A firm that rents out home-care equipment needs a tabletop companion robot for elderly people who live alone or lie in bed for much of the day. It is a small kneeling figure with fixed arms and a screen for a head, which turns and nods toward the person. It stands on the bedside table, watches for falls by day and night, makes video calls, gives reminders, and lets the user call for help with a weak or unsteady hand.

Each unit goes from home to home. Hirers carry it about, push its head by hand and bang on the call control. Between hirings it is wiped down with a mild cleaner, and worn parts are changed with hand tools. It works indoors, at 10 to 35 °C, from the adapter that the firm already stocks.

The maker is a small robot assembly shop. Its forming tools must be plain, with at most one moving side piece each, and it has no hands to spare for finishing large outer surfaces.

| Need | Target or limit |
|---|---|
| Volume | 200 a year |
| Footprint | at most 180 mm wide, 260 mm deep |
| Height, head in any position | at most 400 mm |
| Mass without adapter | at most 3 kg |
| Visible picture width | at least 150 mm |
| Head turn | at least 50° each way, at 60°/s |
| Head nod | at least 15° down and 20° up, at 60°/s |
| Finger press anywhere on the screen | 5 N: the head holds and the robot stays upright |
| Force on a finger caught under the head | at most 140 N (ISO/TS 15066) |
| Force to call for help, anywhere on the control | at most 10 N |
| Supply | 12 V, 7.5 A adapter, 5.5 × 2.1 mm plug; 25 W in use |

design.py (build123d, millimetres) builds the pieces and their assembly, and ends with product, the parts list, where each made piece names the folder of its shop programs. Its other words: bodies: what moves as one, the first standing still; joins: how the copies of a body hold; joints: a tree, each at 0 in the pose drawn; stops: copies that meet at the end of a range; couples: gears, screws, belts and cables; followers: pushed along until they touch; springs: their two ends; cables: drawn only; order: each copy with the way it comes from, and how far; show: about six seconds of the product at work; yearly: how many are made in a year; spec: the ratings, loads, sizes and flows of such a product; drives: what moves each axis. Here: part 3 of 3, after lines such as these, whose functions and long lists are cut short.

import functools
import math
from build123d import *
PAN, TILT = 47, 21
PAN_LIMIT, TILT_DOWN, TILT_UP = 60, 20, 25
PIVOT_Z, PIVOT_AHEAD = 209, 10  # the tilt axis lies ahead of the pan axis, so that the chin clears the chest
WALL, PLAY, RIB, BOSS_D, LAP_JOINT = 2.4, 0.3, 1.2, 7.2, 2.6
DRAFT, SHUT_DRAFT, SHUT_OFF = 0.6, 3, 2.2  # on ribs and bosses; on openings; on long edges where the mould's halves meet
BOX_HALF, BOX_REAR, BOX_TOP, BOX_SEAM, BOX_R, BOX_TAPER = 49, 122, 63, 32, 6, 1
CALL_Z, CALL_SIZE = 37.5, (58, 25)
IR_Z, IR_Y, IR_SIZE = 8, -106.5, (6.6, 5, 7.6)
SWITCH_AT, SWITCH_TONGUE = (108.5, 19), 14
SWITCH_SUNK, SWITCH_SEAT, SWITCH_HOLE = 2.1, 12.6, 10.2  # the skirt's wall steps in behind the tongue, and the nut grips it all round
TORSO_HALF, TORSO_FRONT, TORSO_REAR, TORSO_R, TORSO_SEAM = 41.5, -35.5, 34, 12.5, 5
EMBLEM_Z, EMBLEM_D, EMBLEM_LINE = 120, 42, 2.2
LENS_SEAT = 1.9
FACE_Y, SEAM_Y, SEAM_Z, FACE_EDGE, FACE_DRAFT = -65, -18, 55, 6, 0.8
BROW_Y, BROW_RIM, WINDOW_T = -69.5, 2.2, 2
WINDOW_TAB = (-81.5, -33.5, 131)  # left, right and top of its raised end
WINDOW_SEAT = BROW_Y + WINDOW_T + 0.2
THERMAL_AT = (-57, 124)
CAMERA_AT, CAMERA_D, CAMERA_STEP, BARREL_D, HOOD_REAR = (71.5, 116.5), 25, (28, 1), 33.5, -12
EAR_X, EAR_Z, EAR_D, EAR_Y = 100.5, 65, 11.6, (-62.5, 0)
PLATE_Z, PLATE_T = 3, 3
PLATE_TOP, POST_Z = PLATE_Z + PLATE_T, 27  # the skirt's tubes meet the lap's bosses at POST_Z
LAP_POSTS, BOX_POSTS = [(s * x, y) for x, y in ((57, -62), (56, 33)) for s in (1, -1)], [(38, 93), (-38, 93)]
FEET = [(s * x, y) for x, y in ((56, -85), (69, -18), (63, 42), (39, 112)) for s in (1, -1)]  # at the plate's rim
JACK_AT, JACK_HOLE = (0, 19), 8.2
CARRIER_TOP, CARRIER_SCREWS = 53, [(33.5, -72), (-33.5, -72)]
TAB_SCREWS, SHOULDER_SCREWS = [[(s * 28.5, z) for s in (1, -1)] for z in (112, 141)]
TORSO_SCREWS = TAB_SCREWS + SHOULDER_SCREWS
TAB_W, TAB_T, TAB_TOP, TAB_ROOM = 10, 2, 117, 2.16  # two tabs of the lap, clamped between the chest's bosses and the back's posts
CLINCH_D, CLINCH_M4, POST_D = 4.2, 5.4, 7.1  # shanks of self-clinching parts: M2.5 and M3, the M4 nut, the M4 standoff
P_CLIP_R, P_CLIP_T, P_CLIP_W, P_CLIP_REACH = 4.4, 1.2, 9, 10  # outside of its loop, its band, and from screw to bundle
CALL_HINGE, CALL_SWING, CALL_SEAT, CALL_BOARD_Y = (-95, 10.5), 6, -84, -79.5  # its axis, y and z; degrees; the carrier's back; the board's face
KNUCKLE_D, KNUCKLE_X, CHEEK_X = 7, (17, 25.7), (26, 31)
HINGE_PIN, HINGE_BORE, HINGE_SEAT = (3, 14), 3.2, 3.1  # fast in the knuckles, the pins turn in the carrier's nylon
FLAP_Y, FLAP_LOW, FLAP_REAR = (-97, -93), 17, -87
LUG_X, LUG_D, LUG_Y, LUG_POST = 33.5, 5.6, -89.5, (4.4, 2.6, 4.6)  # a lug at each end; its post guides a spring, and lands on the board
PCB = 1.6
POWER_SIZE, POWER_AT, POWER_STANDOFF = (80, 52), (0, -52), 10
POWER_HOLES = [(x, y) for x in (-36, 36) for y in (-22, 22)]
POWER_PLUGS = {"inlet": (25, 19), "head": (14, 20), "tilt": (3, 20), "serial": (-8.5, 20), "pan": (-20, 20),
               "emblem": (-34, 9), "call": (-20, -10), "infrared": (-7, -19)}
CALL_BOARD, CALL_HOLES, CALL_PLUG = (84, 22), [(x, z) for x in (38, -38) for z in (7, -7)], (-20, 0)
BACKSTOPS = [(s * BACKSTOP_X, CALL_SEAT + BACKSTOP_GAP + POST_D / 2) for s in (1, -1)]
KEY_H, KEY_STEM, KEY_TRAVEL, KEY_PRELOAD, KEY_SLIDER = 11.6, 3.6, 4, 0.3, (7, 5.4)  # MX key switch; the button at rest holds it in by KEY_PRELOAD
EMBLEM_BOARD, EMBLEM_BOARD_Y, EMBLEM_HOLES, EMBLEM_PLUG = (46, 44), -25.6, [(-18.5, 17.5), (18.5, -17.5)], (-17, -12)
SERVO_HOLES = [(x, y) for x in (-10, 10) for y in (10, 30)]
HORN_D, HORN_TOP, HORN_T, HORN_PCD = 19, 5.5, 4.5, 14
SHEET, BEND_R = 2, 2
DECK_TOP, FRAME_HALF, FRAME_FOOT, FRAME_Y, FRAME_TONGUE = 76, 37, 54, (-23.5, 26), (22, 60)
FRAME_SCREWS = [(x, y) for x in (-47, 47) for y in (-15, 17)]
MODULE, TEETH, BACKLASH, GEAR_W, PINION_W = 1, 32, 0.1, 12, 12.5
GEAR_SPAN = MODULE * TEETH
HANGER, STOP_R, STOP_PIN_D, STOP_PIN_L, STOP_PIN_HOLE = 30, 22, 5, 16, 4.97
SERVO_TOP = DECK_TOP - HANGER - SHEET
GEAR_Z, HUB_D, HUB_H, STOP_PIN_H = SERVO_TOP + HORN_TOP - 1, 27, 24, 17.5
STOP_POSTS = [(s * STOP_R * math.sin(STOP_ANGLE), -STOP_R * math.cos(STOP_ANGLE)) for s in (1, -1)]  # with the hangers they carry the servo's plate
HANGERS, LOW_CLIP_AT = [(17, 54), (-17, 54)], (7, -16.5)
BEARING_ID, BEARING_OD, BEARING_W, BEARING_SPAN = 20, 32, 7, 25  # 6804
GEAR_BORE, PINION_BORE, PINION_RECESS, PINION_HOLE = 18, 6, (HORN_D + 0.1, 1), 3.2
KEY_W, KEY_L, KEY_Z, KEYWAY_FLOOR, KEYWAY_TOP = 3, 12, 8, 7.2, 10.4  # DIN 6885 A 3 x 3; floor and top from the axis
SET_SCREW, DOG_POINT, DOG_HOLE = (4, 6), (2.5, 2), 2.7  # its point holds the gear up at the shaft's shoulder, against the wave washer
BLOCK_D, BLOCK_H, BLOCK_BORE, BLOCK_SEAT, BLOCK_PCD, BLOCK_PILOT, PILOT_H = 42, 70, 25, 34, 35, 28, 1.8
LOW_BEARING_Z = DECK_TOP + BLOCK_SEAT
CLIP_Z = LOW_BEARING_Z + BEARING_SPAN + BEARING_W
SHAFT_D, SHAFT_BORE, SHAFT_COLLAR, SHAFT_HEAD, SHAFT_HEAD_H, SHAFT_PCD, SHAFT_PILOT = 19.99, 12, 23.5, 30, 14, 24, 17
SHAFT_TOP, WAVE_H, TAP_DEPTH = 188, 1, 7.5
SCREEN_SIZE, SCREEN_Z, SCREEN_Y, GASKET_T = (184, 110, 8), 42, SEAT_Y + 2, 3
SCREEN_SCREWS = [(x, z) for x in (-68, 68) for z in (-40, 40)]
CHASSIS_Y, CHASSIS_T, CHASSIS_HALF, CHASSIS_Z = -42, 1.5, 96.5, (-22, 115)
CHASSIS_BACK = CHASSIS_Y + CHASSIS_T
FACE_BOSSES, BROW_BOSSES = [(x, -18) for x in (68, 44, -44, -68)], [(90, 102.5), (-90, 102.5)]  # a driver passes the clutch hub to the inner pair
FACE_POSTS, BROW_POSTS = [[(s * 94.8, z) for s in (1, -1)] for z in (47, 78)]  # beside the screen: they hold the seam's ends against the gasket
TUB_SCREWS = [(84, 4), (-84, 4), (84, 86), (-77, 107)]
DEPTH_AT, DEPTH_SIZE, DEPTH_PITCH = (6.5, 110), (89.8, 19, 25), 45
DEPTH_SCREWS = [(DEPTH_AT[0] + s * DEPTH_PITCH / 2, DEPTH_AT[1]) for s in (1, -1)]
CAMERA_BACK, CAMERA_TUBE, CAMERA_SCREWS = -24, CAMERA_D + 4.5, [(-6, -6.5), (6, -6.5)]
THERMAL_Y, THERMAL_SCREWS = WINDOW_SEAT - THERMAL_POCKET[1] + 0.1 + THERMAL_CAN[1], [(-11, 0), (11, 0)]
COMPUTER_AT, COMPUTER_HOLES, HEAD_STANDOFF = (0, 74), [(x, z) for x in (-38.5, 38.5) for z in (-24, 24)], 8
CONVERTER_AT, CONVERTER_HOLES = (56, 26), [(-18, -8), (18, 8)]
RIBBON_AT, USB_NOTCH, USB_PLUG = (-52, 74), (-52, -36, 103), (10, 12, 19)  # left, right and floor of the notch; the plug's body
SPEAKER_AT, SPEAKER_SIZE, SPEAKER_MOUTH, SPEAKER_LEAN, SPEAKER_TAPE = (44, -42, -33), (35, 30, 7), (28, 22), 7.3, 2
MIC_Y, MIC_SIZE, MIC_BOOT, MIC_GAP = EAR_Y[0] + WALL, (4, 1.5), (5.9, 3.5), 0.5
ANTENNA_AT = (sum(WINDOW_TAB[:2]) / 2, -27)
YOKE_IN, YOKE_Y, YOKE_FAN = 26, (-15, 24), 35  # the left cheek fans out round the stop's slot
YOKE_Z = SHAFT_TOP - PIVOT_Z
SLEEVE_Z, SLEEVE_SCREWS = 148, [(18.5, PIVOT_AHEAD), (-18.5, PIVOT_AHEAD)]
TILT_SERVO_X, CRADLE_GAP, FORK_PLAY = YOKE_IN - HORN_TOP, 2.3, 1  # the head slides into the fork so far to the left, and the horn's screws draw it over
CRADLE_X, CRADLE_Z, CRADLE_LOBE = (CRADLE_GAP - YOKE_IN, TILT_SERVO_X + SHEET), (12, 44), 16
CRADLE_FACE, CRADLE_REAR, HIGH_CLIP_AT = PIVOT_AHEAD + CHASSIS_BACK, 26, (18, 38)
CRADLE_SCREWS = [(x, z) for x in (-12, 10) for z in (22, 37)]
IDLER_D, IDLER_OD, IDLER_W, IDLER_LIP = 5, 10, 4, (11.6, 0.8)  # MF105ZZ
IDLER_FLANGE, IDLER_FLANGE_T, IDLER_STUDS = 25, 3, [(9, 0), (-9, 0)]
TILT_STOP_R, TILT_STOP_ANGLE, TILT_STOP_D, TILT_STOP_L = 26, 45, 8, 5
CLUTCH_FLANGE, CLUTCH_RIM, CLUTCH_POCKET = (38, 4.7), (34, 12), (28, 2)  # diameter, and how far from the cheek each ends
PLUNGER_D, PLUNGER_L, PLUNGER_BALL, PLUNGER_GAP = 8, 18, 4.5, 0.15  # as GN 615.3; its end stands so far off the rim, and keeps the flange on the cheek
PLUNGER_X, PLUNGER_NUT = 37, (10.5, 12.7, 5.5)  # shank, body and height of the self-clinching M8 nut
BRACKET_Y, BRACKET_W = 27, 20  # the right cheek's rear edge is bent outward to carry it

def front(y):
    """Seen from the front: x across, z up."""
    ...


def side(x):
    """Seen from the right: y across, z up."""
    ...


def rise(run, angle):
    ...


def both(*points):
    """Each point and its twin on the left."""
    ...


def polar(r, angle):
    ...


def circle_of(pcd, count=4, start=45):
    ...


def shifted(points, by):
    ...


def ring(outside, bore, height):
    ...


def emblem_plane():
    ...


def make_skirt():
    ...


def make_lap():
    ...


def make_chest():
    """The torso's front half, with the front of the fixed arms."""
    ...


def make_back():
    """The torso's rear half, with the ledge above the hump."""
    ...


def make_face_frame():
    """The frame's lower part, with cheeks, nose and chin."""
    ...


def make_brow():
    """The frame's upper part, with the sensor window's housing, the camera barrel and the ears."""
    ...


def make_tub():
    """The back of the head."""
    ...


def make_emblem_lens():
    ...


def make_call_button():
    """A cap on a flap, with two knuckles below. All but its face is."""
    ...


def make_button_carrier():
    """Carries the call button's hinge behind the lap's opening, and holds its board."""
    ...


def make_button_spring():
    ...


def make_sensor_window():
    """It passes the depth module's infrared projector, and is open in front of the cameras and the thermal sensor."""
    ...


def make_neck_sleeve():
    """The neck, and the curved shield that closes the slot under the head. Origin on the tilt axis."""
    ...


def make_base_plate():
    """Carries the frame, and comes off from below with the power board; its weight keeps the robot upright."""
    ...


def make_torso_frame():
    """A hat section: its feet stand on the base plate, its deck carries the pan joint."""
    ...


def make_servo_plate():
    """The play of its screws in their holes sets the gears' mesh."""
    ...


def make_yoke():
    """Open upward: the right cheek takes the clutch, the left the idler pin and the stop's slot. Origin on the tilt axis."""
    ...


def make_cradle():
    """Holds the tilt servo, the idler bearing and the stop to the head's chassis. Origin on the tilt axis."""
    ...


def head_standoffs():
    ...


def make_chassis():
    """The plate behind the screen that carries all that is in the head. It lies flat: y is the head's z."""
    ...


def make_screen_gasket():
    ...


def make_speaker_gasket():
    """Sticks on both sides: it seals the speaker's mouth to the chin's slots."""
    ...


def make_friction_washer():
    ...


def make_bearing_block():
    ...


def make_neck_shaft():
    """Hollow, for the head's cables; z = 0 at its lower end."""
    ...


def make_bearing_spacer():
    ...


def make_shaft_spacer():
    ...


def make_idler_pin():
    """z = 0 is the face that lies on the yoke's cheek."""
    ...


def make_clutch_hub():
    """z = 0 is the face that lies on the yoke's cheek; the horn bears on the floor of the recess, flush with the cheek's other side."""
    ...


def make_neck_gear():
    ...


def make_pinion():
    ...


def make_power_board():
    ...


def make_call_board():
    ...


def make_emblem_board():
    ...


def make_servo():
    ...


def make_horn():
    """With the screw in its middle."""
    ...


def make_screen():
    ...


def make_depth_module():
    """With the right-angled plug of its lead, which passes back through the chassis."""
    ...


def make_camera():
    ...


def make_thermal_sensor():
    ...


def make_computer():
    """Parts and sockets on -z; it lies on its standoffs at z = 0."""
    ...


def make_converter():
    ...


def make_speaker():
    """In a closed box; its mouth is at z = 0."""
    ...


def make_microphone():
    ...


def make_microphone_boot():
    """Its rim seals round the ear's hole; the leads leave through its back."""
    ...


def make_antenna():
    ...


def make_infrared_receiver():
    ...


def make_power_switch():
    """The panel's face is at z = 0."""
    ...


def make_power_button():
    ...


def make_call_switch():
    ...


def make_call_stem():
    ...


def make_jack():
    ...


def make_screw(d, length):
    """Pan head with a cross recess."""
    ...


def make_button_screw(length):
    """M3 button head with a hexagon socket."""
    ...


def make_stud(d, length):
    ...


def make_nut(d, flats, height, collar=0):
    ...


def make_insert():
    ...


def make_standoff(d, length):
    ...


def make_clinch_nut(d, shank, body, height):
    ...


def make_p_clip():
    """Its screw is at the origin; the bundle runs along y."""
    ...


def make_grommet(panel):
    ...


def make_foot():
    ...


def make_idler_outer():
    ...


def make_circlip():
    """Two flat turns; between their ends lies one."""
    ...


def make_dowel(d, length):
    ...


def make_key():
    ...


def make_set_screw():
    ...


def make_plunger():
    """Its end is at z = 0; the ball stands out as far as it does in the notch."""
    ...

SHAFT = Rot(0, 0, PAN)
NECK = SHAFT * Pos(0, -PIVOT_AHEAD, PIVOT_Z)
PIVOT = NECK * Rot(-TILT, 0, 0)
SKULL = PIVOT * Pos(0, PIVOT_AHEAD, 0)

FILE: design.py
PINION = Pos(0, GEAR_SPAN, 0) * Rot(0, 0, 180 / TEETH - PAN)
TILT_SERVO = Location(side(TILT_SERVO_X))
POWER_Z, LOW_CLIP_Z = PLATE_Z + POWER_STANDOFF, SERVO_TOP + SHEET - POWER_STANDOFF
TILT_STOP = polar(TILT_STOP_R, TILT_STOP_ANGLE)
MODULE_Y = CHASSIS_Y + HEAD_STANDOFF
SWITCH_X = BOX_HALF + rise(BOX_SEAM - SWITCH_AT[1], BOX_TAPER) - SWITCH_SUNK
SWITCH = Pos(SWITCH_X, *SWITCH_AT) * Rot(0, 90 - BOX_TAPER, 0)
JACK = Pos(JACK_AT[0], BOX_REAR + rise(BOX_SEAM - JACK_AT[1], BOX_TAPER), JACK_AT[1]) * Rot(BOX_TAPER - 90, 0, 0)
SPEAKERS = [Pos(*p) * Rot(0, -math.copysign(SPEAKER_LEAN, p[0]), 0) * Rot(-FACE_DRAFT, 0, 0) for p in both(SPEAKER_AT)]
ANTENNA_Z = WINDOW_TAB[2] + BROW_RIM - WALL + rise(ANTENNA_AT[1] - WINDOW_SEAT - 0.7 * WALL, DRAFT)
ANTENNA = Pos(*ANTENNA_AT, ANTENNA_Z) * Rot(180 + DRAFT, 0, 0)


def up(z, p=(0, 0)):
    return Pos(*p, z)


def down(z, p=(0, 0)):
    return Pos(*p, z) * Rot(180, 0, 0)


def forward(y, p=(0, 0)):
    return Location(front(y)) * Pos(*p)


def backward(y, p=(0, 0)):
    return forward(y, p) * Rot(180, 0, 0)


def right(x, p=(0, 0)):
    return Location(side(x)) * Pos(*p)


def left(x, p=(0, 0)):
    return right(x, p) * Rot(180, 0, 0)


if __name__ == "__main__":
    inner_ring, outer_ring = ring(23.8, BEARING_ID, BEARING_W), ring(BEARING_OD, 24.3, BEARING_W)
    bearings, idler_x = (LOW_BEARING_Z, LOW_BEARING_Z + BEARING_SPAN), CRADLE_X[0] - IDLER_LIP[1]
    foot, insert, clinch_nut = make_foot(), make_insert(), make_clinch_nut(3, CLINCH_D, 6.3, 1.5)
    lock_nut, p_clip = make_nut(3, 5.5, 2.4, 1.6), make_p_clip()
    servo, horn, speaker, microphone = make_servo(), make_horn(), make_speaker(), make_microphone()

    speaker_gasket, boot, spring, hinge_pin = make_speaker_gasket(), make_microphone_boot(), make_button_spring(), make_dowel(*HINGE_PIN)
    assembly = Compound(children=[
        up(PLATE_Z) * make_base_plate(),  # Base plate-1
        *[up(PLATE_Z, p) * foot for p in FEET],  # Foot
        make_skirt(),  # Skirt-1
        JACK * make_jack(),  # Power socket-1
        JACK * down(-WALL) * make_nut(8, 13, 4),  # Socket nut-1
        SWITCH * make_power_switch(),  # Power switch-1
        SWITCH * make_power_button(),  # Power button-1
        SWITCH * down(-WALL) * make_nut(10, 12, 2),  # Switch nut-1
        Pos(0, IR_Y, IR_Z) * make_infrared_receiver(),  # Infrared receiver-1
        *[up(PLATE_Z, p) * make_standoff(3, POWER_STANDOFF) for p in shifted(POWER_HOLES, POWER_AT)],  # Board standoff
        up(POWER_Z, POWER_AT) * make_power_board(),  # Power board-1
        *[up(POWER_Z + PCB, p) * make_screw(3, 6) for p in shifted(POWER_HOLES, POWER_AT)],  # Board screw
        make_torso_frame(),  # Torso frame-1
        *[up(PLATE_TOP + SHEET, p) * clinch_nut for p in FRAME_SCREWS],  # Frame nut
        *[down(PLATE_Z, p) * make_button_screw(8) for p in FRAME_SCREWS],  # Frame screw, thread lock
        *[up(PLATE_Z, p) * make_standoff(4, HANGER) for p in BACKSTOPS],  # Backstop
        *[down(DECK_TOP, p) * make_standoff(3, HANGER) for p in HANGERS],  # Hanger
        *[down(DECK_TOP, p) * make_standoff(4, HANGER) for p in STOP_POSTS],  # Stop post
        up(DECK_TOP) * make_bearing_block(),  # Bearing block-1
        *[down(DECK_TOP - SHEET, p) * make_screw(3, 8) for p in circle_of(BLOCK_PCD)],  # Block screw, thread lock
        *[up(z) * outer_ring for z in bearings],  # Pan bearing outer ring
        *[up(z) * inner_ring for z in bearings],  # Pan bearing inner ring
        up(LOW_BEARING_Z + BEARING_W) * make_bearing_spacer(),  # Bearing spacer-1
        up(CLIP_Z) * make_circlip(),  # Circlip-1
        SHAFT * up(GEAR_Z) * make_neck_shaft(),  # Neck shaft-1
        SHAFT * up(GEAR_Z) * make_neck_gear(),  # Neck gear-1
        SHAFT * right(KEYWAY_FLOOR, (0, GEAR_Z + KEY_Z)) * make_key(),  # Gear key-1
        SHAFT * backward(HUB_D / 2, (0, GEAR_Z + STOP_PIN_H)) * make_set_screw(),  # Gear set screw, thread lock-1
        SHAFT * forward(-GEAR_BORE / 2 - PLAY, (0, GEAR_Z + STOP_PIN_H)) * make_dowel(STOP_PIN_D, STOP_PIN_L),  # Stop pin-1
        up(GEAR_Z + HUB_H) * ring(26, BEARING_ID + 0.4, WAVE_H),  # Wave washer-1
        up(GEAR_Z + HUB_H + WAVE_H) * make_shaft_spacer(),  # Shaft spacer-1
        up(SERVO_TOP) * make_servo_plate(),  # Servo plate-1
        up(SERVO_TOP) * make_grommet(SHEET),  # Neck grommet-1
        *[down(SERVO_TOP, p) * make_screw(3, 8) for p in HANGERS],  # Hanger screw, thread lock
        *[down(SERVO_TOP, p) * make_screw(4, 10) for p in STOP_POSTS],  # Post screw, thread lock
        down(SERVO_TOP + SHEET, LOW_CLIP_AT) * make_standoff(3, POWER_STANDOFF),  # Clip standoff-1
        down(LOW_CLIP_Z, LOW_CLIP_AT) * p_clip,  # Cable clip-1
        down(LOW_CLIP_Z - 2 * P_CLIP_T, LOW_CLIP_AT) * make_screw(3, 8),  # Lower clip screw-1
        up(SERVO_TOP, (0, GEAR_SPAN)) * servo,  # Servo-1
        PINION * up(SERVO_TOP) * horn,  # Servo horn-1
        *[up(SERVO_TOP + SHEET, p) * make_screw(2, 6) for p in shifted(SERVO_HOLES, (0, GEAR_SPAN))],  # Pan servo screw
        PINION * up(GEAR_Z) * make_pinion(),  # Pinion-1
        *[PINION * up(GEAR_Z + PINION_W, p) * ring(7, 3.2, 0.5) for p in circle_of(HORN_PCD)],  # Pinion washer
        *[PINION * up(GEAR_Z + PINION_W + 0.5, p) * make_screw(3, 16) for p in circle_of(HORN_PCD)],  # Pinion screw, thread lock
        make_lap(),  # Lap-1
        *[down(POST_Z, p) * insert for p in LAP_POSTS + BOX_POSTS],  # Lap insert
        *[down(PLATE_Z, p) * make_button_screw(30) for p in LAP_POSTS + BOX_POSTS],  # Lap screw
        make_button_carrier(),  # Button carrier-1
        *[down(CARRIER_TOP, p) * insert for p in CARRIER_SCREWS],  # Carrier insert
        *[down(CARRIER_TOP - WALL, p) * make_screw(3, 8) for p in CARRIER_SCREWS],  # Carrier screw
        make_call_button(),  # Call button-1
        *[place * hinge_pin for place in (left(CHEEK_X[1], CALL_HINGE), right(-CHEEK_X[1], CALL_HINGE))],  # Hinge pin
        *[forward(CALL_BOARD_Y, p) * spring for p in both((LUG_X, CALL_Z))],  # Button spring
        forward(CALL_BOARD_Y + PCB, (0, CALL_Z)) * make_call_board(),  # Call board-1
        forward(CALL_BOARD_Y, (0, CALL_Z)) * make_call_switch(),  # Call switch-1
        forward(CALL_BOARD_Y, (0, CALL_Z)) * make_call_stem(),  # Call switch stem-1
        *[backward(CALL_BOARD_Y + PCB, p) * make_screw(2.2, 6.5) for p in shifted(CALL_HOLES, (0, CALL_Z))],  # Call board screw
        make_chest(),  # Chest-1
        make_back(),  # Back-1
        *[backward(TORSO_SEAM, p) * insert for p in TORSO_SCREWS],  # Torso insert
        *[backward(TORSO_SEAM + WALL, p) * make_screw(3, 8) for p in SHOULDER_SCREWS],  # Torso screw
        *[backward(TORSO_SEAM + TAB_ROOM + WALL, p) * make_screw(3, 10) for p in TAB_SCREWS],  # Tab screw
        Location(emblem_plane().offset(-LENS_SEAT)) * make_emblem_lens(),  # Emblem lens-1
        forward(EMBLEM_BOARD_Y, (0, EMBLEM_Z)) * make_emblem_board(),  # Emblem board-1
        *[backward(EMBLEM_BOARD_Y, p) * make_screw(2.2, 6.5) for p in shifted(EMBLEM_HOLES, (0, EMBLEM_Z))],  # Emblem board screw
        NECK * make_yoke(),  # Yoke-1
        *[SHAFT * up(SHAFT_TOP + SHEET, p) * make_screw(3, 8) for p in circle_of(SHAFT_PCD)],  # Yoke screw, thread lock
        NECK * make_neck_sleeve(),  # Neck sleeve-1
        *[NECK * up(YOKE_Z + SHEET, p) * make_screw(2.2, 6.5) for p in SLEEVE_SCREWS],  # Sleeve screw
        NECK * right(-YOKE_IN - SHEET) * make_idler_pin(),  # Idler pin-1
        *[NECK * left(-YOKE_IN, p) * make_stud(3, 10) for p in IDLER_STUDS],  # Idler stud
        *[NECK * left(-YOKE_IN - SHEET - IDLER_FLANGE_T, p) * lock_nut for p in IDLER_STUDS],  # Idler nut
        NECK * right(idler_x) * ring(6.6, IDLER_D, IDLER_W),  # Tilt bearing inner ring-1
        PIVOT * right(idler_x) * make_idler_outer(),  # Tilt bearing outer ring-1
        PIVOT * right(CRADLE_X[1]) * make_friction_washer(),  # Friction washer-1
        PIVOT * right(CRADLE_X[0] + SHEET, TILT_STOP) * make_clinch_nut(4, CLINCH_M4, 7.9, 2),  # Stop nut-1
        PIVOT * left(CRADLE_X[0], TILT_STOP) * ring(TILT_STOP_D, 4.2, TILT_STOP_L),  # Stop sleeve-1
        PIVOT * left(CRADLE_X[0] - TILT_STOP_L, TILT_STOP) * make_screw(4, 10),  # Stop screw, thread lock-1
        PIVOT * left(TILT_SERVO_X, HIGH_CLIP_AT) * Rot(0, 0, 90) * p_clip,  # Cable clip-2
        PIVOT * right(CRADLE_X[1], HIGH_CLIP_AT) * make_screw(3, 10),  # Upper clip screw-1
        PIVOT * left(TILT_SERVO_X - 2 * P_CLIP_T, HIGH_CLIP_AT) * lock_nut,  # Clip nut-1
        PIVOT * TILT_SERVO * servo,  # Servo-2
        NECK * TILT_SERVO * horn,  # Servo horn-2
        NECK * right(YOKE_IN + SHEET) * make_clutch_hub(),  # Clutch hub-1
        *[NECK * right(YOKE_IN + SHEET + CLUTCH_POCKET[1], p) * make_screw(3, 8) for p in circle_of(HORN_PCD)],  # Horn screw, thread lock
        NECK * forward(BRACKET_Y, (PLUNGER_X, 0)) * make_clinch_nut(PLUNGER_D, *PLUNGER_NUT),  # Plunger nut-1
        NECK * backward(CLUTCH_RIM[0] / 2 + PLUNGER_GAP, (PLUNGER_X, 0)) * make_plunger(),  # Ball plunger, thread lock-1
        *[PIVOT * right(CRADLE_X[1], p) * make_screw(2, 6) for p in SERVO_HOLES],  # Tilt servo screw
        PIVOT * make_cradle(),  # Cradle-1
        *[SKULL * backward(CHASSIS_BACK + SHEET, p) * make_screw(3, 6) for p in CRADLE_SCREWS],  # Cradle screw, thread lock
        SKULL * forward(CHASSIS_BACK) * make_chassis(),  # Chassis-1
        *[SKULL * forward(CHASSIS_Y, p) * clinch_nut for p in CRADLE_SCREWS + TUB_SCREWS],  # Clinch nut
        *[SKULL * backward(CHASSIS_Y, p) * make_standoff(2.5, HEAD_STANDOFF) for p in head_standoffs()],  # Head standoff
        SKULL * forward(MODULE_Y, COMPUTER_AT) * make_computer(),  # Computer-1
        SKULL * forward(MODULE_Y, CONVERTER_AT) * make_converter(),  # Converter-1
        *[SKULL * backward(MODULE_Y + PCB, p) * make_screw(2.5, 6) for p in head_standoffs()],  # Module screw
        SKULL * forward(CHASSIS_Y, DEPTH_AT) * make_depth_module(),  # Depth module-1
        *[SKULL * backward(CHASSIS_BACK, p) * make_screw(3, 5) for p in DEPTH_SCREWS],  # Depth module screw
        *[SKULL * backward(CHASSIS_BACK, p) * make_screw(3, 6) for p in shifted(SCREEN_SCREWS, (0, SCREEN_Z))],  # Screen screw
        *[SKULL * backward(CHASSIS_BACK, p) * make_screw(3, 6) for p in FACE_BOSSES + BROW_BOSSES],  # Chassis screw
        *[SKULL * backward(CHASSIS_BACK, p) * make_screw(2.2, 6.5) for p in FACE_POSTS + BROW_POSTS],  # Side screw
        SKULL * make_face_frame(),  # Face frame-1
        SKULL * make_brow(),  # Brow-1
        *[SKULL * backward(CHASSIS_Y, p) * insert for p in FACE_BOSSES + BROW_BOSSES],  # Chassis insert
        SKULL * forward(SCREEN_Y, (0, SCREEN_Z)) * make_screen(),  # Touch screen-1
        SKULL * forward(SCREEN_Y, (0, SCREEN_Z)) * make_screen_gasket(),  # Screen gasket-1
        *[SKULL * place * speaker_gasket for place in SPEAKERS],  # Speaker gasket
        *[SKULL * place * up(SPEAKER_TAPE) * speaker for place in SPEAKERS],  # Speaker
        SKULL * forward(WINDOW_SEAT) * make_sensor_window(),  # Sensor window-1
        SKULL * forward(CAMERA_BACK, CAMERA_AT) * make_camera(),  # Camera-1
        *[SKULL * backward(CAMERA_BACK + WALL, p) * make_screw(2, 6) for p in shifted(CAMERA_SCREWS, CAMERA_AT)],  # Camera screw
        SKULL * forward(THERMAL_Y, THERMAL_AT) * make_thermal_sensor(),  # Thermal sensor-1
        *[SKULL * backward(THERMAL_Y + PCB, p) * make_screw(2.2, 6.5) for p in shifted(THERMAL_SCREWS, THERMAL_AT)],  # Thermal sensor screw
        *[SKULL * forward(MIC_Y, p) * boot for p in both((EAR_X, EAR_Z))],  # Microphone boot
        *[SKULL * forward(MIC_Y + MIC_GAP, p) * microphone for p in both((EAR_X, EAR_Z))],  # Microphone
        SKULL * make_tub(),  # Tub-1
        SKULL * ANTENNA * make_antenna(),  # Antenna-1
        *[SKULL * backward(CHASSIS_BACK + WALL, p) * make_screw(3, 6) for p in TUB_SCREWS],  # Tub screw
    ])


# ---------------------------------------------------------------- the product
FRAMES = {"base": Location(), "neck": NECK, "head": SKULL}
X, Y, Z, NX, NY, NZ = (1, 0, 0), (0, 1, 0), (0, 0, 1), (-1, 0, 0), (0, -1, 0), (0, 0, -1)


def point(body, p):
    return [round(v, 3) for v in (FRAMES[body] * Pos(*p)).position]


def way(body, d):
    return [round(v, 5) for v in (FRAMES[body] * Pos(*d)).position - FRAMES[body].position]


def each(name, last, first=1):
    return [f"{name}-{k}" for k in range(first, last + 1)]


def put(copies, source=None, travel=20, body="base"):
    copies = [copies] if isinstance(copies, str) else copies
    return {"put": copies, "from": way(body, source), "travel": travel} if source else {"put": copies}


def steer(copies, *moves, body="base"):
    return {"put": [copies] if isinstance(copies, str) else copies, "path": [way(body, m) for m in moves]}


def in_head(copies, source, travel=20):
    return put(copies, source, travel, "head")


def group(name, *steps):
    return {"group": name, "steps": list(steps)}


def joined(copies, to, how):
    return [[copy, to, how] for copy in copies]


def run(body, *stations):
    return [[body, point(body, p), way(body, Vector(d).normalized())] for p, d in stations]


def cable(d, colour, *runs):
    return {"d": d, "finish": f"{colour} plastic", "through": [station for r in runs for station in r]}


def wires(colours, body, *stations, d=1.2):
    """Single cores, side by side."""
    lanes = [Vector(1.4 * (k - (len(colours) - 1) / 2), 0, 0) for k in range(len(colours))]
    return [cable(d, colour, run(body, *[(tuple(lane + p), heading) for p, heading in stations])) for colour, lane in zip(colours, lanes)]


def microphone_core(s, x, lane, colour):
    """From the ear on side s to the computer's socket at x."""
    z = EAR_Z + lane
    return cable(0.8, colour, run("head", ((s * EAR_X, MIC_Y + MIC_GAP + MIC_SIZE[1], z), Y), ((s * EAR_X, -38, z), Y), ((s * 92, -29, z), (-s, 0.2, 0)),
                                  ((s * 62, -8, z + 7), (-s, 0.3, 0.3)), ((x + s * 12, -8, z + 30), (-s, -0.2, 0.2)), socket(x, 24 + lane)))


def plug(name, dx=0, dy=0, dz=7):
    """The mouth of a socket on the power board, and places near it."""
    return POWER_AT[0] + POWER_PLUGS[name][0] + dx, POWER_AT[1] + POWER_PLUGS[name][1] + dy, POWER_Z + PCB + dz


def socket(x, z):
    """The last stretch of a lead into a socket of the computer."""
    return (COMPUTER_AT[0] + x, MODULE_Y + 7.5, COMPUTER_AT[1] + z), NY


def through_neck(name, u, v):
    """From the power board in a loop to the lower clip, up the hollow shaft, where it twists, and in a slack bow to the clip on the cradle. u, v: its place in the bundle."""
    x, y, _ = plug(name)
    low_x, low_z = LOW_CLIP_AT[0] - P_CLIP_REACH + u, LOW_CLIP_Z - P_CLIP_R + v
    high_x, high_y, high_z = TILT_SERVO_X - P_CLIP_R + u, HIGH_CLIP_AT[0] - PIVOT_AHEAD, HIGH_CLIP_AT[1] + P_CLIP_REACH - v
    return (run("base", (plug(name), Z), ((x, y, 43), Z), (((2 * x + low_x) / 3, y - 12, 55 - v), (low_x - x, -50, 0)), (((x + 2 * low_x) / 3, y - 24 + v, 43), (low_x - x, 0, -50)),
                ((low_x, y - 12, low_z), Y), ((low_x, LOW_CLIP_AT[1] + P_CLIP_W / 2, low_z), Y), ((u, -v, SERVO_TOP), Z), ((u, -v, 70), Z))
            + run("neck", ((u, PIVOT_AHEAD - v, -70), Z), ((u, PIVOT_AHEAD + 3 - v, YOKE_Z), Z), ((u - 10, 24 - v, -5), (-0.45, 0.65, 0.6)), ((u - 12, 39 - v, 11), (0.25, 0.55, 0.8)))
            + run("head", ((u + 6, 26 - v, 44 - v), (0.8, -0.35, 0.5)), ((high_x, high_y + P_CLIP_W / 2, high_z), NY), ((high_x, high_y - P_CLIP_W / 2, high_z), NY)))


def tapped(d, pitch, points, z0, z1):
    return [{"male": False, "d": d, "pitch": pitch, "from": [*p, z0], "to": [*p, z1]} for p in points]


def made(folder, material, finish, **more):
    return {"folder": folder, "material": material, "finish": finish, **more}


def bought(name, finish, grams, **more):
    return {"bought": name, "finish": finish, "grams": grams, **more}


WHITE, SHEET_ALLOY, BAR_ALLOY = "#f4f2ec plastic", "aluminium 5052-H32", "aluminium 6061-T6"
SERVO = "serial bus servo 12 V, 345:1 gearbox, 1.0 N m rated, 2.9 N m stall, absolute magnetic encoder"
POWER_SWITCH, CALL_SWITCH = "latching push switch 10 mm, 30 V 5 A", "MX key switch, closes at 2 of its 4 mm travel, 0.8 N return spring"
TILT_BEARING = "flanged ball bearing MF105ZZ 5 x 10 x 4"
LAP_INSERTS = each("Lap insert", 6) + each("Carrier insert", 2)
PLATE_FITTINGS = each("Board standoff", 4) + each("Backstop", 2)
STANDARD = {
    "ISO7045 M2x6": ["Pan servo screw", "Tilt servo screw", "Camera screw"],
    "ISO7045 M2.5x6": ["Module screw"],
    "ISO7045 M3x5": ["Depth module screw"],
    "ISO7045 M3x6": ["Board screw", "Cradle screw, thread lock", "Screen screw", "Chassis screw", "Tub screw"],
    "ISO7045 M3x8": ["Block screw, thread lock", "Hanger screw, thread lock", "Yoke screw, thread lock", "Horn screw, thread lock", "Carrier screw", "Torso screw", "Lower clip screw"],
    "ISO7045 M3x10": ["Upper clip screw", "Tab screw"],
    "ISO7045 M3x16": ["Pinion screw, thread lock"],
    "ISO7380 M3x8": ["Frame screw, thread lock"],
    "ISO7380 M3x30": ["Lap screw"],
    "ISO7045 M4x10": ["Post screw, thread lock", "Stop screw, thread lock"],
    "ISO7089 M3": ["Pinion washer"],
    "ISO10511 M3": ["Idler nut", "Clip nut"],
    "STUD M3x10": ["Idler stud"],
    "TAPPING 2.2x6.5": ["Call board screw", "Emblem board screw", "Sleeve screw", "Thermal sensor screw", "Side screw"],
    "INSERT M3x5.7": ["Lap insert", "Carrier insert", "Torso insert", "Chassis insert"],
    "STANDOFF M3x10": ["Board standoff", "Clip standoff"],
    "STANDOFF M3x30": ["Hanger"],
    "STANDOFF M4x30": ["Stop post", "Backstop"],
    "STANDOFF M2.5x8": ["Head standoff"],
    "CLINCH M3": ["Clinch nut", "Frame nut"],
    "CLINCH M4": ["Stop nut"],
    "BEARING 6804": ["Pan bearing outer ring", "Pan bearing inner ring"],
    "ISO2338 5x16": ["Stop pin"],
    "ISO2338 3x14": ["Hinge pin"],
    "ISO4035 M8x1": ["Socket nut"],
    "JACK 5.5x2.1": ["Power socket"],
    "FOOT 12x3": ["Foot"],
}

product = {
    "name": "Tabletop elderly care robot",
    "yearly": 200,
    "pieces": {
        "Skirt": made("skirt", "ABS", "#1f62b4 plastic"),
        "Lap": made("lap", "ABS", WHITE),
        "Chest": made("chest", "ABS", WHITE),
        "Back": made("back", "ABS", WHITE),
        "Face frame": made("face_frame", "ABS", WHITE),
        "Brow": made("brow", "ABS", WHITE),
        "Tub": made("tub", "ABS", WHITE),
        "Neck sleeve": made("neck_sleeve", "PA12", "#dcdcde paint"),
        "Button carrier": made("button_carrier", "PA12", "white plastic"),
        "Call button": made("call_button", "resin", "#74c884 plastic"),
        "Emblem lens": made("emblem_lens", "resin", "#2f7bf0 plastic"),
        "Sensor window": made("sensor_window", "acrylic", "#96622a plastic"),
        "Screen gasket": made("screen_gasket", "foam", "black foam"),
        "Speaker gasket": made("speaker_gasket", "foam", "black foam"),
        "Friction washer": made("friction_washer", "felt", "grey felt"),
        "Button spring": made("button_spring", "stainless steel 304", "stainless steel"),
        "Base plate": made("base_plate", "mild steel S235", "zinc steel"),
        "Torso frame": made("torso_frame", SHEET_ALLOY, "aluminium"),
        "Servo plate": made("servo_plate", SHEET_ALLOY, "aluminium"),
        "Yoke": made("yoke", SHEET_ALLOY, "aluminium"),
        "Cradle": made("cradle", SHEET_ALLOY, "aluminium"),
        "Chassis": made("chassis", SHEET_ALLOY, "aluminium"),
        "Bearing block": made("bearing_block", BAR_ALLOY, "aluminium"),
        "Bearing spacer": made("bearing_spacer", BAR_ALLOY, "aluminium"),
        "Neck shaft": made("neck_shaft", BAR_ALLOY, "aluminium"),
        "Shaft spacer": made("shaft_spacer", BAR_ALLOY, "aluminium"),
        "Idler pin": made("idler_pin", "stainless steel 303", "stainless steel"),
        "Clutch hub": made("clutch_hub", "case-hardening steel 16MnCr5", "blackened steel"),
        "Neck gear": made("neck_gear", "brass C360", "brass"),
        "Pinion": made("pinion", "acetal (POM)", "black plastic"),
        "Power board": made("power_board", "FR4", "green plastic"),
        "Call board": made("call_board", "FR4", "green plastic"),
        "Emblem board": made("emblem_board", "FR4", "white plastic"),
        "Servo": bought(SERVO, "black plastic", 52, threads=tapped(2, 0.4, SERVO_HOLES, 0, -6)),
        "Servo horn": bought(SERVO, "aluminium", 4, threads=tapped(3, 0.5, circle_of(HORN_PCD), HORN_TOP, HORN_TOP - HORN_T)),
        "Tilt bearing outer ring": bought(TILT_BEARING, "steel", 1),
        "Tilt bearing inner ring": bought(TILT_BEARING, "steel", 0.4),
        "Circlip": bought("internal spiral retaining ring 27.2 x 33.7 x 1.14, two turns, no lugs, for a DIN 472 32 groove", "blackened steel", 2.6, material="spring steel", flexible=True),
        "Gear key": bought("parallel key DIN 6885 A 3 x 3 x 12", "steel", 0.8, material="steel C45"),
        "Gear set screw, thread lock": bought("set screw with dog point ISO 4028 M4 x 6", "blackened steel", 0.4,
                                              threads=[{"male": True, "d": SET_SCREW[0], "pitch": 0.7, "from": [0, 0, 0], "to": [0, 0, DOG_POINT[1] - SET_SCREW[1]]}]),
        "Ball plunger, thread lock": bought("spring plunger M8 x 18 with a hardened 4.5 ball and hexagon socket, stroke 1.5, heavy load, 36 to 60.5 N", "blackened steel", 4,
                                            threads=[{"male": True, "d": PLUNGER_D, "pitch": 1.25, "from": [0, 0, PLUNGER_L], "to": [0, 0, 0]}]),
        "Plunger nut": bought("self-clinching nut M8 for a 10.5 hole in sheet from 1.4", "zinc steel", 3.6, threads=tapped(PLUNGER_D, 1.25, [(0, 0)], -0.9, PLUNGER_NUT[2])),
        "Wave washer": bought("wave spring washer 20.4 x 26, free height 2.2, 40 N at 1", "blackened steel", 0.6, material="spring steel"),
        "Neck grommet": bought("rubber grommet 12 x 16 for a 2 mm panel", "black rubber", 0.9, material="rubber"),
        "Microphone boot": bought("rubber boot 5.9 x 3.5 for a 4 x 1.5 microphone capsule", "black rubber", 0.1, material="rubber"),
        "Stop sleeve": bought("spacer sleeve 4.2 x 8 x 5", "brass", 1.5, material="brass C360"),
        "Cable clip": bought("nylon P-clip for a 6.4 mm bundle, M3", "black plastic", 0.5, material="PA6"),
        "Touch screen": bought("8 inch LCD with capacitive touch glass, 5 V 2 W", "#c9ecfb plastic", 230, threads=tapped(3, 0.5, SCREEN_SCREWS, SCREEN_Y - CHASSIS_Y, SCREEN_Y - CHASSIS_Y + 6)),
        "Computer": bought("single-board computer 5 V 5 W with Wi-Fi, audio amplifier and heat sink", "green plastic", 65),
        "Converter": bought("DC-DC converter module 12 V to 5 V 5 A", "blue plastic", 14),
        "Depth module": bought("structured-light depth camera module with a right-angled USB-C lead, 5 V 1.5 W", "#17181a plastic", 60, threads=tapped(3, 0.5, both((DEPTH_PITCH / 2, 0)), 0, 4.25)),
        "Camera": bought("HD USB camera, 25 mm barrel, 5 V 0.8 W", "#101012 plastic", 18, threads=tapped(2, 0.4, CAMERA_SCREWS, 0, 5)),
        "Thermal sensor": bought("thermal array sensor module 32 x 24, 55 x 35 degrees, I2C, 3.3 V", "dark grey plastic", 4),
        "Speaker": bought("speaker in a closed box 35 x 30 x 7, 8 ohm 2 W", "black plastic", 9),
        "Microphone": bought("microphone capsule 4 x 1.5", "black plastic", 0.2),
        "Antenna": bought("self-adhesive foil antenna 2.4 and 5 GHz", "black plastic", 1),
        "Infrared receiver": bought("infrared receiver 38 kHz in a metal shield, 3.3 V", "steel", 0.6),
        "Power switch": bought(POWER_SWITCH, "black plastic", 5, threads=[{"male": True, "d": 10, "pitch": 0.75, "from": [0, 0, 0], "to": [0, 0, -9]}]),
        "Power button": bought(POWER_SWITCH, "#e0321e plastic", 0.6),
        "Switch nut": bought("panel nut M10 x 0.75, 12 across flats", "steel", 0.8, threads=tapped(10, 0.75, [(0, 0)], 0, 2)),
        "Call switch": bought(CALL_SWITCH, "black plastic", 1.4),
        "Call switch stem": bought(CALL_SWITCH, "black plastic", 0.3),
        **{name: {"bought": standard} for standard, names in STANDARD.items() for name in names},
    },
    "bodies": {
        "base": ["Base plate-1"],
        "neck": ["Neck shaft-1", "Neck gear-1", "Gear key-1", "Gear set screw, thread lock-1", "Stop pin-1", "Wave washer-1", "Shaft spacer-1",
                 *each("Pan bearing inner ring", 2), "Yoke-1", *each("Yoke screw, thread lock", 4),
                 "Neck sleeve-1", *each("Sleeve screw", 2), "Idler pin-1", *each("Idler stud", 2), *each("Idler nut", 2), "Tilt bearing inner ring-1",
                 "Servo horn-2", "Clutch hub-1", *each("Horn screw, thread lock", 4), "Plunger nut-1", "Ball plunger, thread lock-1"],
        "pinion": ["Pinion-1", "Servo horn-1", *each("Pinion washer", 4), *each("Pinion screw, thread lock", 4)],
        "head": ["Cradle-1", "Servo-2", *each("Tilt servo screw", 4), "Tilt bearing outer ring-1", "Friction washer-1", "Stop nut-1", "Stop sleeve-1", "Stop screw, thread lock-1",
                 "Cable clip-2", "Upper clip screw-1", "Clip nut-1",
                 *each("Cradle screw, thread lock", 4), "Chassis-1", *each("Clinch nut", 8), *each("Head standoff", 6), "Computer-1", "Converter-1", *each("Module screw", 6),
                 "Depth module-1", *each("Depth module screw", 2), *each("Screen screw", 4), *each("Chassis screw", 6), *each("Side screw", 4), "Face frame-1", "Brow-1",
                 *each("Chassis insert", 6), "Touch screen-1", "Screen gasket-1", *each("Speaker", 2), *each("Speaker gasket", 2), "Sensor window-1", "Camera-1",
                 *each("Camera screw", 2), "Thermal sensor-1", *each("Thermal sensor screw", 2), *each("Microphone", 2), *each("Microphone boot", 2),
                 "Tub-1", "Antenna-1", *each("Tub screw", 4)],
        "button": ["Call button-1", *each("Hinge pin", 2)],
        "stem": ["Call switch stem-1"],
    },
    "joins": [
        *joined(each("Foot", len(FEET)), "Base plate-1", "glue"),
        # Studs, standoffs and these nuts are self-clinching: the sheet flows into a groove under their heads, which isn't drawn
        *joined(PLATE_FITTINGS, "Base plate-1", "press"),
        *joined(each("Hanger", 2) + each("Stop post", 2) + each("Frame nut", 4), "Torso frame-1", "press"),
        *joined(each("Idler stud", 2) + ["Plunger nut-1"], "Yoke-1", "press"),
        ["Clip standoff-1", "Servo plate-1", "press"],
        ["Stop nut-1", "Cradle-1", "press"],
        *joined(each("Clinch nut", 8) + each("Head standoff", 6), "Chassis-1", "press"),
        # The inserts are set hot, and their knurls melt into the ABS
        *joined(LAP_INSERTS, "Lap-1", "press"),
        *joined(each("Torso insert", 4), "Chest-1", "press"),
        *joined(each("Chassis insert", 4), "Face frame-1", "press"),
        *joined(each("Chassis insert", 6, 5), "Brow-1", "press"),
        *joined(each("Speaker gasket", 2), "Face frame-1", "glue"),
        *[[f"Speaker-{k}", f"Speaker gasket-{k}", "glue"] for k in (1, 2)],
        *joined(each("Microphone boot", 2), "Brow-1", "glue"),
        *[[f"Microphone-{k}", f"Microphone boot-{k}", "press"] for k in (1, 2)],
        ["Infrared receiver-1", "Skirt-1", "glue"],
        *joined(each("Hinge pin", 2), "Call button-1", "glue"),
        ["Circlip-1", "Bearing block-1", "snap"],  # wound in from one end, it springs out into its groove
        ["Stop pin-1", "Neck gear-1", "press"],
        ["Tilt bearing outer ring-1", "Cradle-1", "glue"],  # retaining compound
        ["Friction washer-1", "Cradle-1", "glue"],
        ["Call switch-1", "Call board-1", "solder"],
        ["Emblem lens-1", "Chest-1", "glue"],
        ["Sensor window-1", "Brow-1", "glue"],
        ["Screen gasket-1", "Touch screen-1", "glue"],
        ["Antenna-1", "Brow-1", "glue"],
    ],

    # The ranges of pan and tilt are the controller's. Past them the stop pin meets a stop post, and the stop sleeve an end of the yoke's slot.
    "joints": [
        {"name": "pan", "type": "hinge", "on": "base", "moves": "neck", "at": [0, 0, CLIP_Z], "axis": Z, "range": [-PAN_LIMIT - PAN, PAN_LIMIT - PAN]},
        {"name": "tilt", "type": "hinge", "on": "neck", "moves": "head", "at": point("neck", (0, 0, 0)), "axis": way("neck", NX), "range": [-TILT_DOWN - TILT, TILT_UP - TILT]},
        {"name": "pinion", "type": "hinge", "on": "base", "moves": "pinion", "at": [0, GEAR_SPAN, GEAR_Z], "axis": Z},
        {"name": "call", "type": "hinge", "on": "base", "moves": "button", "at": [0, *CALL_HINGE], "axis": NX, "range": [0, CALL_SWING]},
        {"name": "key", "type": "slide", "on": "base", "moves": "stem", "at": [0, CALL_BOARD_Y - KEY_H, CALL_Z], "axis": Y, "range": [0, KEY_TRAVEL - KEY_PRELOAD]},
    ],
    "stops": [{"joint": "call", "at": 0, "between": ["Call button-1", "Button carrier-1"]}, {"joint": "call", "at": CALL_SWING, "between": ["Call button-1", "Call board-1"]}],
    "springs": [{"copy": f"Button spring-{k}", "from": ["base", [x, CALL_BOARD_Y, z]], "to": ["button", [x, FLAP_REAR, z]]} for k, (x, z) in enumerate(both((LUG_X, CALL_Z)), 1)],
    "followers": [{"joint": "key", "between": ["Call switch stem-1", "Call button-1"], "toward": -1}],
    "couples": [{"follows": "pinion", "drive": "pan", "ratio": -1, "between": ["Pinion-1", "Neck gear-1"]}],
    # No brakes: without power the head sinks forward onto its stop, slowed by the gearbox and the felt washer.
    # Of the tilt servo's 1.0 N m the joint gets what the clutch passes; the head's weight asks 0.33, and 0.42 with drag and starting.
    # The clutch holds a press of 5 N anywhere on the screen, at any tilt.
    # A finger under the head gets 0.65 N m and that weight, one behind the neck 0.76: 23 N at the chin's lip, 41 to 70 N on the shoulders (levers of 24 to 14),
    # and about 120 N right under the axis, where the gap closes least; ISO/TS 15066 allows a finger 140 N.
    # Then the ball leaves its notch, and the head only rests there and can be lifted. When the servo turns back, the ball finds the same notch, so the encoder's zero holds.
    "drives": [
        {"joint": "pan", "by": ["Servo-1", "Servo horn-1"], "rated": 0.95, "peak": 2.7, "speed": 90, "brake": False},
        {"joint": "tilt", "by": ["Servo-2", "Servo horn-2"], "rated": 0.74, "peak": 0.76, "speed": 70, "brake": False},
    ],
    # 12 V, 7.5 A from an outside adapter: socket, red switch (it cuts all, the drives too), 7 A fuse on the power board. It gives 6.8 A, both servos' peaks and all else at once.
    # 12 V, 2.7 A to each servo through a breaker of its own (shunt, monitor, transistor): a three-wire bus lead (supply, ground, data) to the servo and its encoder.
    # A breaker passes the 2.7 A peak for 27 ms and 1.5 A for good, and needs no software to trip; the controller reads its current, and backs off first.
    # So no more than 4.4 A lasts in socket and switch. The breakers guard supply and motors, not fingers: a blocked servo gives 2.2 N m on 1.5 A.
    # 12 V, 75 mA behind a resettable fuse: the lamps of button and emblem, each through a transistor, and the 3.3 V regulator for controller, call button and infrared receiver.
    # 12 V, 1.3 A behind a 2 A fuse, up the neck to the converter, and its 5 V, 3 A to the computer, which feeds screen, cameras, thermal sensor, microphones and speakers.
    # A serial lead joins the computer to the board's controller.
    # Each plug on the power board has a series or pin count of its own (VH 2, XH 2, PH 2, 3 and 4, ZH 3), but for the servos' two XH 3, whose pins are alike.
    # The base plate is grounded through one of the power board's screws.
    "cables": [
        cable(2, "red", run("base", ((2, BOX_REAR - 12.8, 19), NY), ((7.5, 102, 19), X), ((13, 105.5, 17.5), (1, 1, -0.3)),
                            ((19.5, 108.5, 16.2), X), ((SWITCH_X - 22, 108.5, 16.2), X))),
        cable(2, "red", run("base", ((SWITCH_X - 22, 108.5, 21.2), NX), ((17, 100, 23), NY), ((25, 50, 19), NY), ((27, -5, 24), (0, -1, 0.5)),
                            (plug("inlet", 2, 8, 18), NY), (plug("inlet", 2, 0, 10), NZ))),
        cable(2, "black", run("base", ((-2, BOX_REAR - 12.8, 19), NY), ((12, 82, 20), (1, -1, 0)), ((21, 50, 19), NY), ((23, -5, 24), (0, -1, 0.5)),
                              (plug("inlet", -2, 8, 18), NY), (plug("inlet", -2, 0, 10), NZ))),
        cable(2.8, "black", run("base", (plug("pan"), Z), (plug("pan", -1, 10, 17), Y), ((-26, 20, 24), (0, 1, -0.25)),
                                ((-26, 66, SERVO_TOP - 27), Y), ((-15.7, 77, SERVO_TOP - 27), X), ((-5.5, 66, SERVO_TOP - 27), NY), ((-5.5, 63, SERVO_TOP - 27), NY))),
        cable(2.8, "black", through_neck("tilt", -1.25, 1.25), run("head", ((4, -7, 47), (-1, 0.1, -0.05)), ((-6.5, -4.5, 36), NZ), ((-6.5, -4.5, 31), NZ))),
        cable(3.2, "red", through_neck("head", 1.55, 0), run("head", ((28, -10, 43), (0.6, -0.5, -0.6)), ((38, MODULE_Y + 8.5, 30), NY))),
        cable(2.4, "grey", through_neck("serial", -1, -1.7), run("head", socket(13, -24))),
        *wires(("red", "black"), "base", (plug("emblem", dz=6), Z), ((-38, -52, 44), (-0.1, -0.3, 0.95)), ((-35, -46, 62), (0.3, 0.95, 0)), ((-27, -34, 54), (0.5, 0.85, 0)),
               ((-19, -27, 70), (0.1, 0.2, 1)), ((EMBLEM_PLUG[0], -22.5, 92), Z), ((EMBLEM_PLUG[0], -22.5, 103), Z)),
        *wires(("red", "green", "white", "black"), "base", (plug("call", dz=6), Z), (plug("call", 0, 16, 36), (0, 0.2, 1)), (plug("call", 0, 8, 48), NY), (plug("call", 0, -1, 34), NZ),
               ((CALL_PLUG[0], CALL_BOARD_Y + PCB + 6, CALL_Z), NY)),
        *wires(("white", "black", "red"), "base", ((0, IR_Y + IR_SIZE[1], 12.5), Y), (plug("infrared", 9, -9, 3.5), Y), (plug("infrared", 9, 3, 3.5), Y), (plug("infrared", 8, 12, 12), Z),
               (plug("infrared", 4, 6, 19), (-0.5, -0.85, 0)), (plug("infrared", dz=12), NZ), (plug("infrared", dz=6), NZ), d=1),
        cable(2.6, "red", run("head", ((74, MODULE_Y + 8.5, 22), Y), ((67, -10, 33), (-0.6, 0, 0.8)), ((38, -12, 52), (-1, -0.2, 0.1)), socket(26, -24))),
        cable(3, "black", run("head", ((-44, CHASSIS_Y + 3.7, DEPTH_AT[1]), Y), ((-44, -22, 108), (0.2, 1, -0.2)), ((-35, -12, 102), (1, 0, -0.4)), socket(-26, 24))),
        cable(2.6, "black", run("head", ((CAMERA_AT[0], CAMERA_BACK - 2.9, CAMERA_AT[1] - 1), Y), ((CAMERA_AT[0], -20, 115.2), (0, 1, -0.1)),
                                ((69, -10, 103), NZ), ((56, -22, 85), (-1, -0.7, -0.4)), ((42.5, -28.7, 83), NX))),
        cable(1.8, "grey", run("head", ((THERMAL_AT[0], THERMAL_Y + PCB + 4.5, THERMAL_AT[1] - 3.3), Y), ((-54, -32, 119), (0.3, 1, -0.1)), ((-24, -10, 108), (1, 0, -0.4)), socket(-13, 24))),
        *[microphone_core(s, x, lane, colour) for s, x in ((1, 13), (-1, 0)) for lane, colour in ((0.45, "red"), (-0.45, "black"))],
        *[cable(1.6, "black", run("head", ((s * SPEAKER_AT[0], SPEAKER_AT[1] + SPEAKER_SIZE[1] / 2, SPEAKER_AT[2] + 6), Y), ((s * 46, -14, 2), Z),
                                  ((s * 44, -2, 40), (-0.3 * s, 0.1, 1)), ((x + s * 8, -6, 62), (-s, -0.6, 0)), socket(x, -24))) for s, x in ((1, 0), (-1, -13))],
        cable(0.5, "#c8801e", run("head", ((RIBBON_AT[0], SCREEN_Y + SCREEN_SIZE[2], RIBBON_AT[1]), Y), ((-52, -29, 74), Y), ((-44, -21, 74), X), ((-36.5, MODULE_Y + 4, 74), NY))),
        cable(1.1, "black", run("head", ((ANTENNA_AT[0] + 14, ANTENNA_AT[1], ANTENNA_Z - 0.4), NZ), ((-30, -24, 118), (1, 0.1, -0.2)), ((16, -15, 110), (1, 0.1, -0.3)), socket(26, 24))),
    ],
    # Each lead is laid and plugged in with the step that covers it, the neck's three before their clips are closed
    "order": [
        put("Base plate-1"),
        put(PLATE_FITTINGS, NZ, 35),
        group("cartridge", put("Bearing block-1"), put(["Pan bearing outer ring-1", "Pan bearing inner ring-1"], Z, 45), put("Bearing spacer-1", Z, 40),
              put(["Pan bearing outer ring-2", "Pan bearing inner ring-2"], Z), put("Circlip-1", Z)),
        group("servo plate", put("Servo plate-1"), put("Clip standoff-1", Z), put("Neck grommet-1", Z)),
        group("pan drive", put(["Servo-1", "Servo horn-1"]), put("@servo plate", Z), put(each("Pan servo screw", 4), Z), put("Pinion-1", Z), put(each("Pinion washer", 4), Z),
              put(each("Pinion screw, thread lock", 4), Z)),
        group("gear", put("Neck gear-1"), put("Stop pin-1", NY, 20, "neck")),
        group("pan joint", put("Torso frame-1"), put(each("Hanger", 2) + each("Stop post", 2), Z, 35), put(each("Frame nut", 4), Z, 75),
              put("@cartridge", Z), put(each("Block screw, thread lock", 4), NZ, 75), put("Neck shaft-1", Z, 105),
              put("Shaft spacer-1", NZ, 105), put("Wave washer-1", NZ, 70), steer("Gear key-1", (5, 0, 0), (0, 0, -50), body="neck"),
              put("@gear", NZ, 70), put("Gear set screw, thread lock-1", Y, 40, "neck"),
              put("@pan drive", NZ, 60), put(each("Hanger screw, thread lock", 2) + each("Post screw, thread lock", 2), NZ, 55), put("Cable clip-1", NZ, 30), put("Lower clip screw-1", NZ, 30)),
        put("@pan joint", Z, 45),
        put(each("Frame screw, thread lock", 4), NZ),
        put("Power board-1", Z, 180),
        put(each("Board screw", 4), Z, 70),
        group("skirt", put("Skirt-1"), put("Power socket-1", tuple(Plane(JACK).z_dir)), steer("Socket nut-1", -14 * Plane(JACK).z_dir, (0, 0, 40)),
              put(["Power switch-1", "Power button-1"], tuple(Plane(SWITCH).z_dir), 35), steer("Switch nut-1", -22 * Plane(SWITCH).z_dir, (0, 0, 40)), put("Infrared receiver-1", Z, 45)),
        put("@skirt", Z, 190),
        group("call board", put("Call board-1"), put(["Call switch-1", "Call switch stem-1"], NY)),
        group("call", put("Button carrier-1"), put("Call button-1", Y, 40), steer("Hinge pin-1", (-15, 0, 0), (0, 0, -10)), steer("Hinge pin-2", (15, 0, 0), (0, 0, -10)),
              put(each("Button spring", 2), Y), put("@call board", Y, 25), put(each("Call board screw", 4), Y)),
        group("lap", put("Lap-1"), put(LAP_INSERTS, NZ, 45), steer("@call", (0, 14, 0), (0, 0, -50)), put(each("Carrier screw", 2), NZ, 45)),
        put("@lap", Z, 190),
        put(each("Lap screw", 6), NZ, 50),
        put(each("Foot", len(FEET)), NZ),
        group("chest", put("Chest-1"), put(each("Torso insert", 4), Y), put("Emblem lens-1", tuple(emblem_plane().z_dir)), put("Emblem board-1", Y, 40), put(each("Emblem board screw", 2), Y, 40)),
        steer("@chest", (0, -4, 0), (0, 0, 120)),
        steer("Back-1", (0, 4, 0), (0, 0, 120)),
        put(each("Torso screw", 2) + each("Tab screw", 2), Y, 40),
        group("neck", put("Yoke-1"), put(each("Idler stud", 2), X, 12, "neck"), put("Plunger nut-1", NY, 45, "neck"), put("Neck sleeve-1", NZ, 30), put(each("Sleeve screw", 2), Z, 60)),
        put("@neck", Z, 45),
        put(each("Yoke screw, thread lock", 4), Z, 60),
        group("screen", put("Touch screen-1"), in_head("Screen gasket-1", NY)),
        group("cradle", put("Cradle-1"), in_head("Stop nut-1", X), in_head(["Tilt bearing outer ring-1", "Tilt bearing inner ring-1"], NX), in_head("Friction washer-1", X)),
        group("chassis", put("Chassis-1"), in_head(each("Clinch nut", 8) + each("Head standoff", 6), NY),
              in_head("@screen", NY), in_head(each("Screen screw", 4), Y),
              in_head("Depth module-1", NY), in_head(each("Depth module screw", 2), Y), in_head(["Computer-1", "Converter-1"], Y), in_head(each("Module screw", 6), Y, 25),
              in_head("@cradle", Y, 25), in_head(each("Cradle screw, thread lock", 4), Y, 65), steer(["Servo-2", "Servo horn-2"], (-5.8, 0, 0), (0, 50, 0), body="head"),
              in_head(each("Tilt servo screw", 4), X, 80)),
        steer("@chassis", (-FORK_PLAY, 0, 0), (0, -90, 0), body="head"),
        put("Idler pin-1", NX, 90, "neck"),
        put("Clutch hub-1", X, 90, "neck"),
        put(each("Idler nut", 2), NX, 90, "neck"),
        put(each("Horn screw, thread lock", 4), X, 90, "neck"),
        put("Ball plunger, thread lock-1", Y, 40, "neck"),  # screwed home on the rim, backed off an eighth of a turn, and both torques checked
        in_head("Stop sleeve-1", NX, 90),
        in_head("Stop screw, thread lock-1", NX, 90),
        in_head("Cable clip-2", Y, 30),
        in_head("Upper clip screw-1", X, 90),
        steer("Clip nut-1", (-8, 0, 0), (0, 30, 0), body="head"),
        *[group(f"microphone {k}", put(f"Microphone boot-{k}"), in_head(f"Microphone-{k}", NY)) for k in (1, 2)],
        group("brow", put("Brow-1"), in_head(each("Chassis insert", 6, 5), Y, 35), in_head("Sensor window-1", NY), in_head("Camera-1", NY, 50), in_head(each("Camera screw", 2), Y, 25),
              in_head("Thermal sensor-1", Y, 55), in_head(each("Thermal sensor screw", 2), Y, 55), in_head("@microphone 1", Y, 50), in_head("@microphone 2", Y, 50),
              steer("Antenna-1", (0, 0, -3), (0, 25, 0), body="head")),
        in_head("@brow", NY, 80),
        *[group(f"speaker {k}", put(f"Speaker-{k}"), in_head(f"Speaker gasket-{k}", NZ)) for k in (1, 2)],
        group("face", put("Face frame-1"), in_head(each("Chassis insert", 4), Y, 35), *[steer(f"@speaker {k}", (0, 0, 1), (0, 45, 0), body="head") for k in (1, 2)]),
        in_head("@face", NY, 80),
        in_head(each("Chassis screw", 6) + each("Side screw", 4), Y, 90),
        {"put": ["Tub-1"], "path": [way("head", (0, 25, 0)), way("neck", (0, 85, 0))]},
        in_head(each("Tub screw", 4), Y, 95),
    ],
    "show": [
        {"light": True, "seconds": 0.4},
        {"move": {"pan": -PAN, "tilt": -TILT}, "seconds": 1},
        {"move": {"call": CALL_SWING}, "seconds": 0.3},
        {"move": {"call": 0, "tilt": -TILT - 15}, "seconds": 0.6},
        {"move": {"tilt": -TILT + 15}, "seconds": 0.7},
        {"move": {"pan": -PAN - 55, "tilt": -TILT}, "seconds": 1},
        {"move": {"pan": 10, "tilt": -TILT + 8}, "seconds": 1.5},
        {"move": {"pan": 0, "tilt": 0}, "seconds": 0.6},
    ],
    "spec": {"grams": 2700, "volts": 12, "watts": 25, "loads": [{"on": "Touch screen-1", "newtons": 5, "way": way("head", Y), "at": point("head", (0, SCREEN_Y, SCREEN_Z))}]},
}
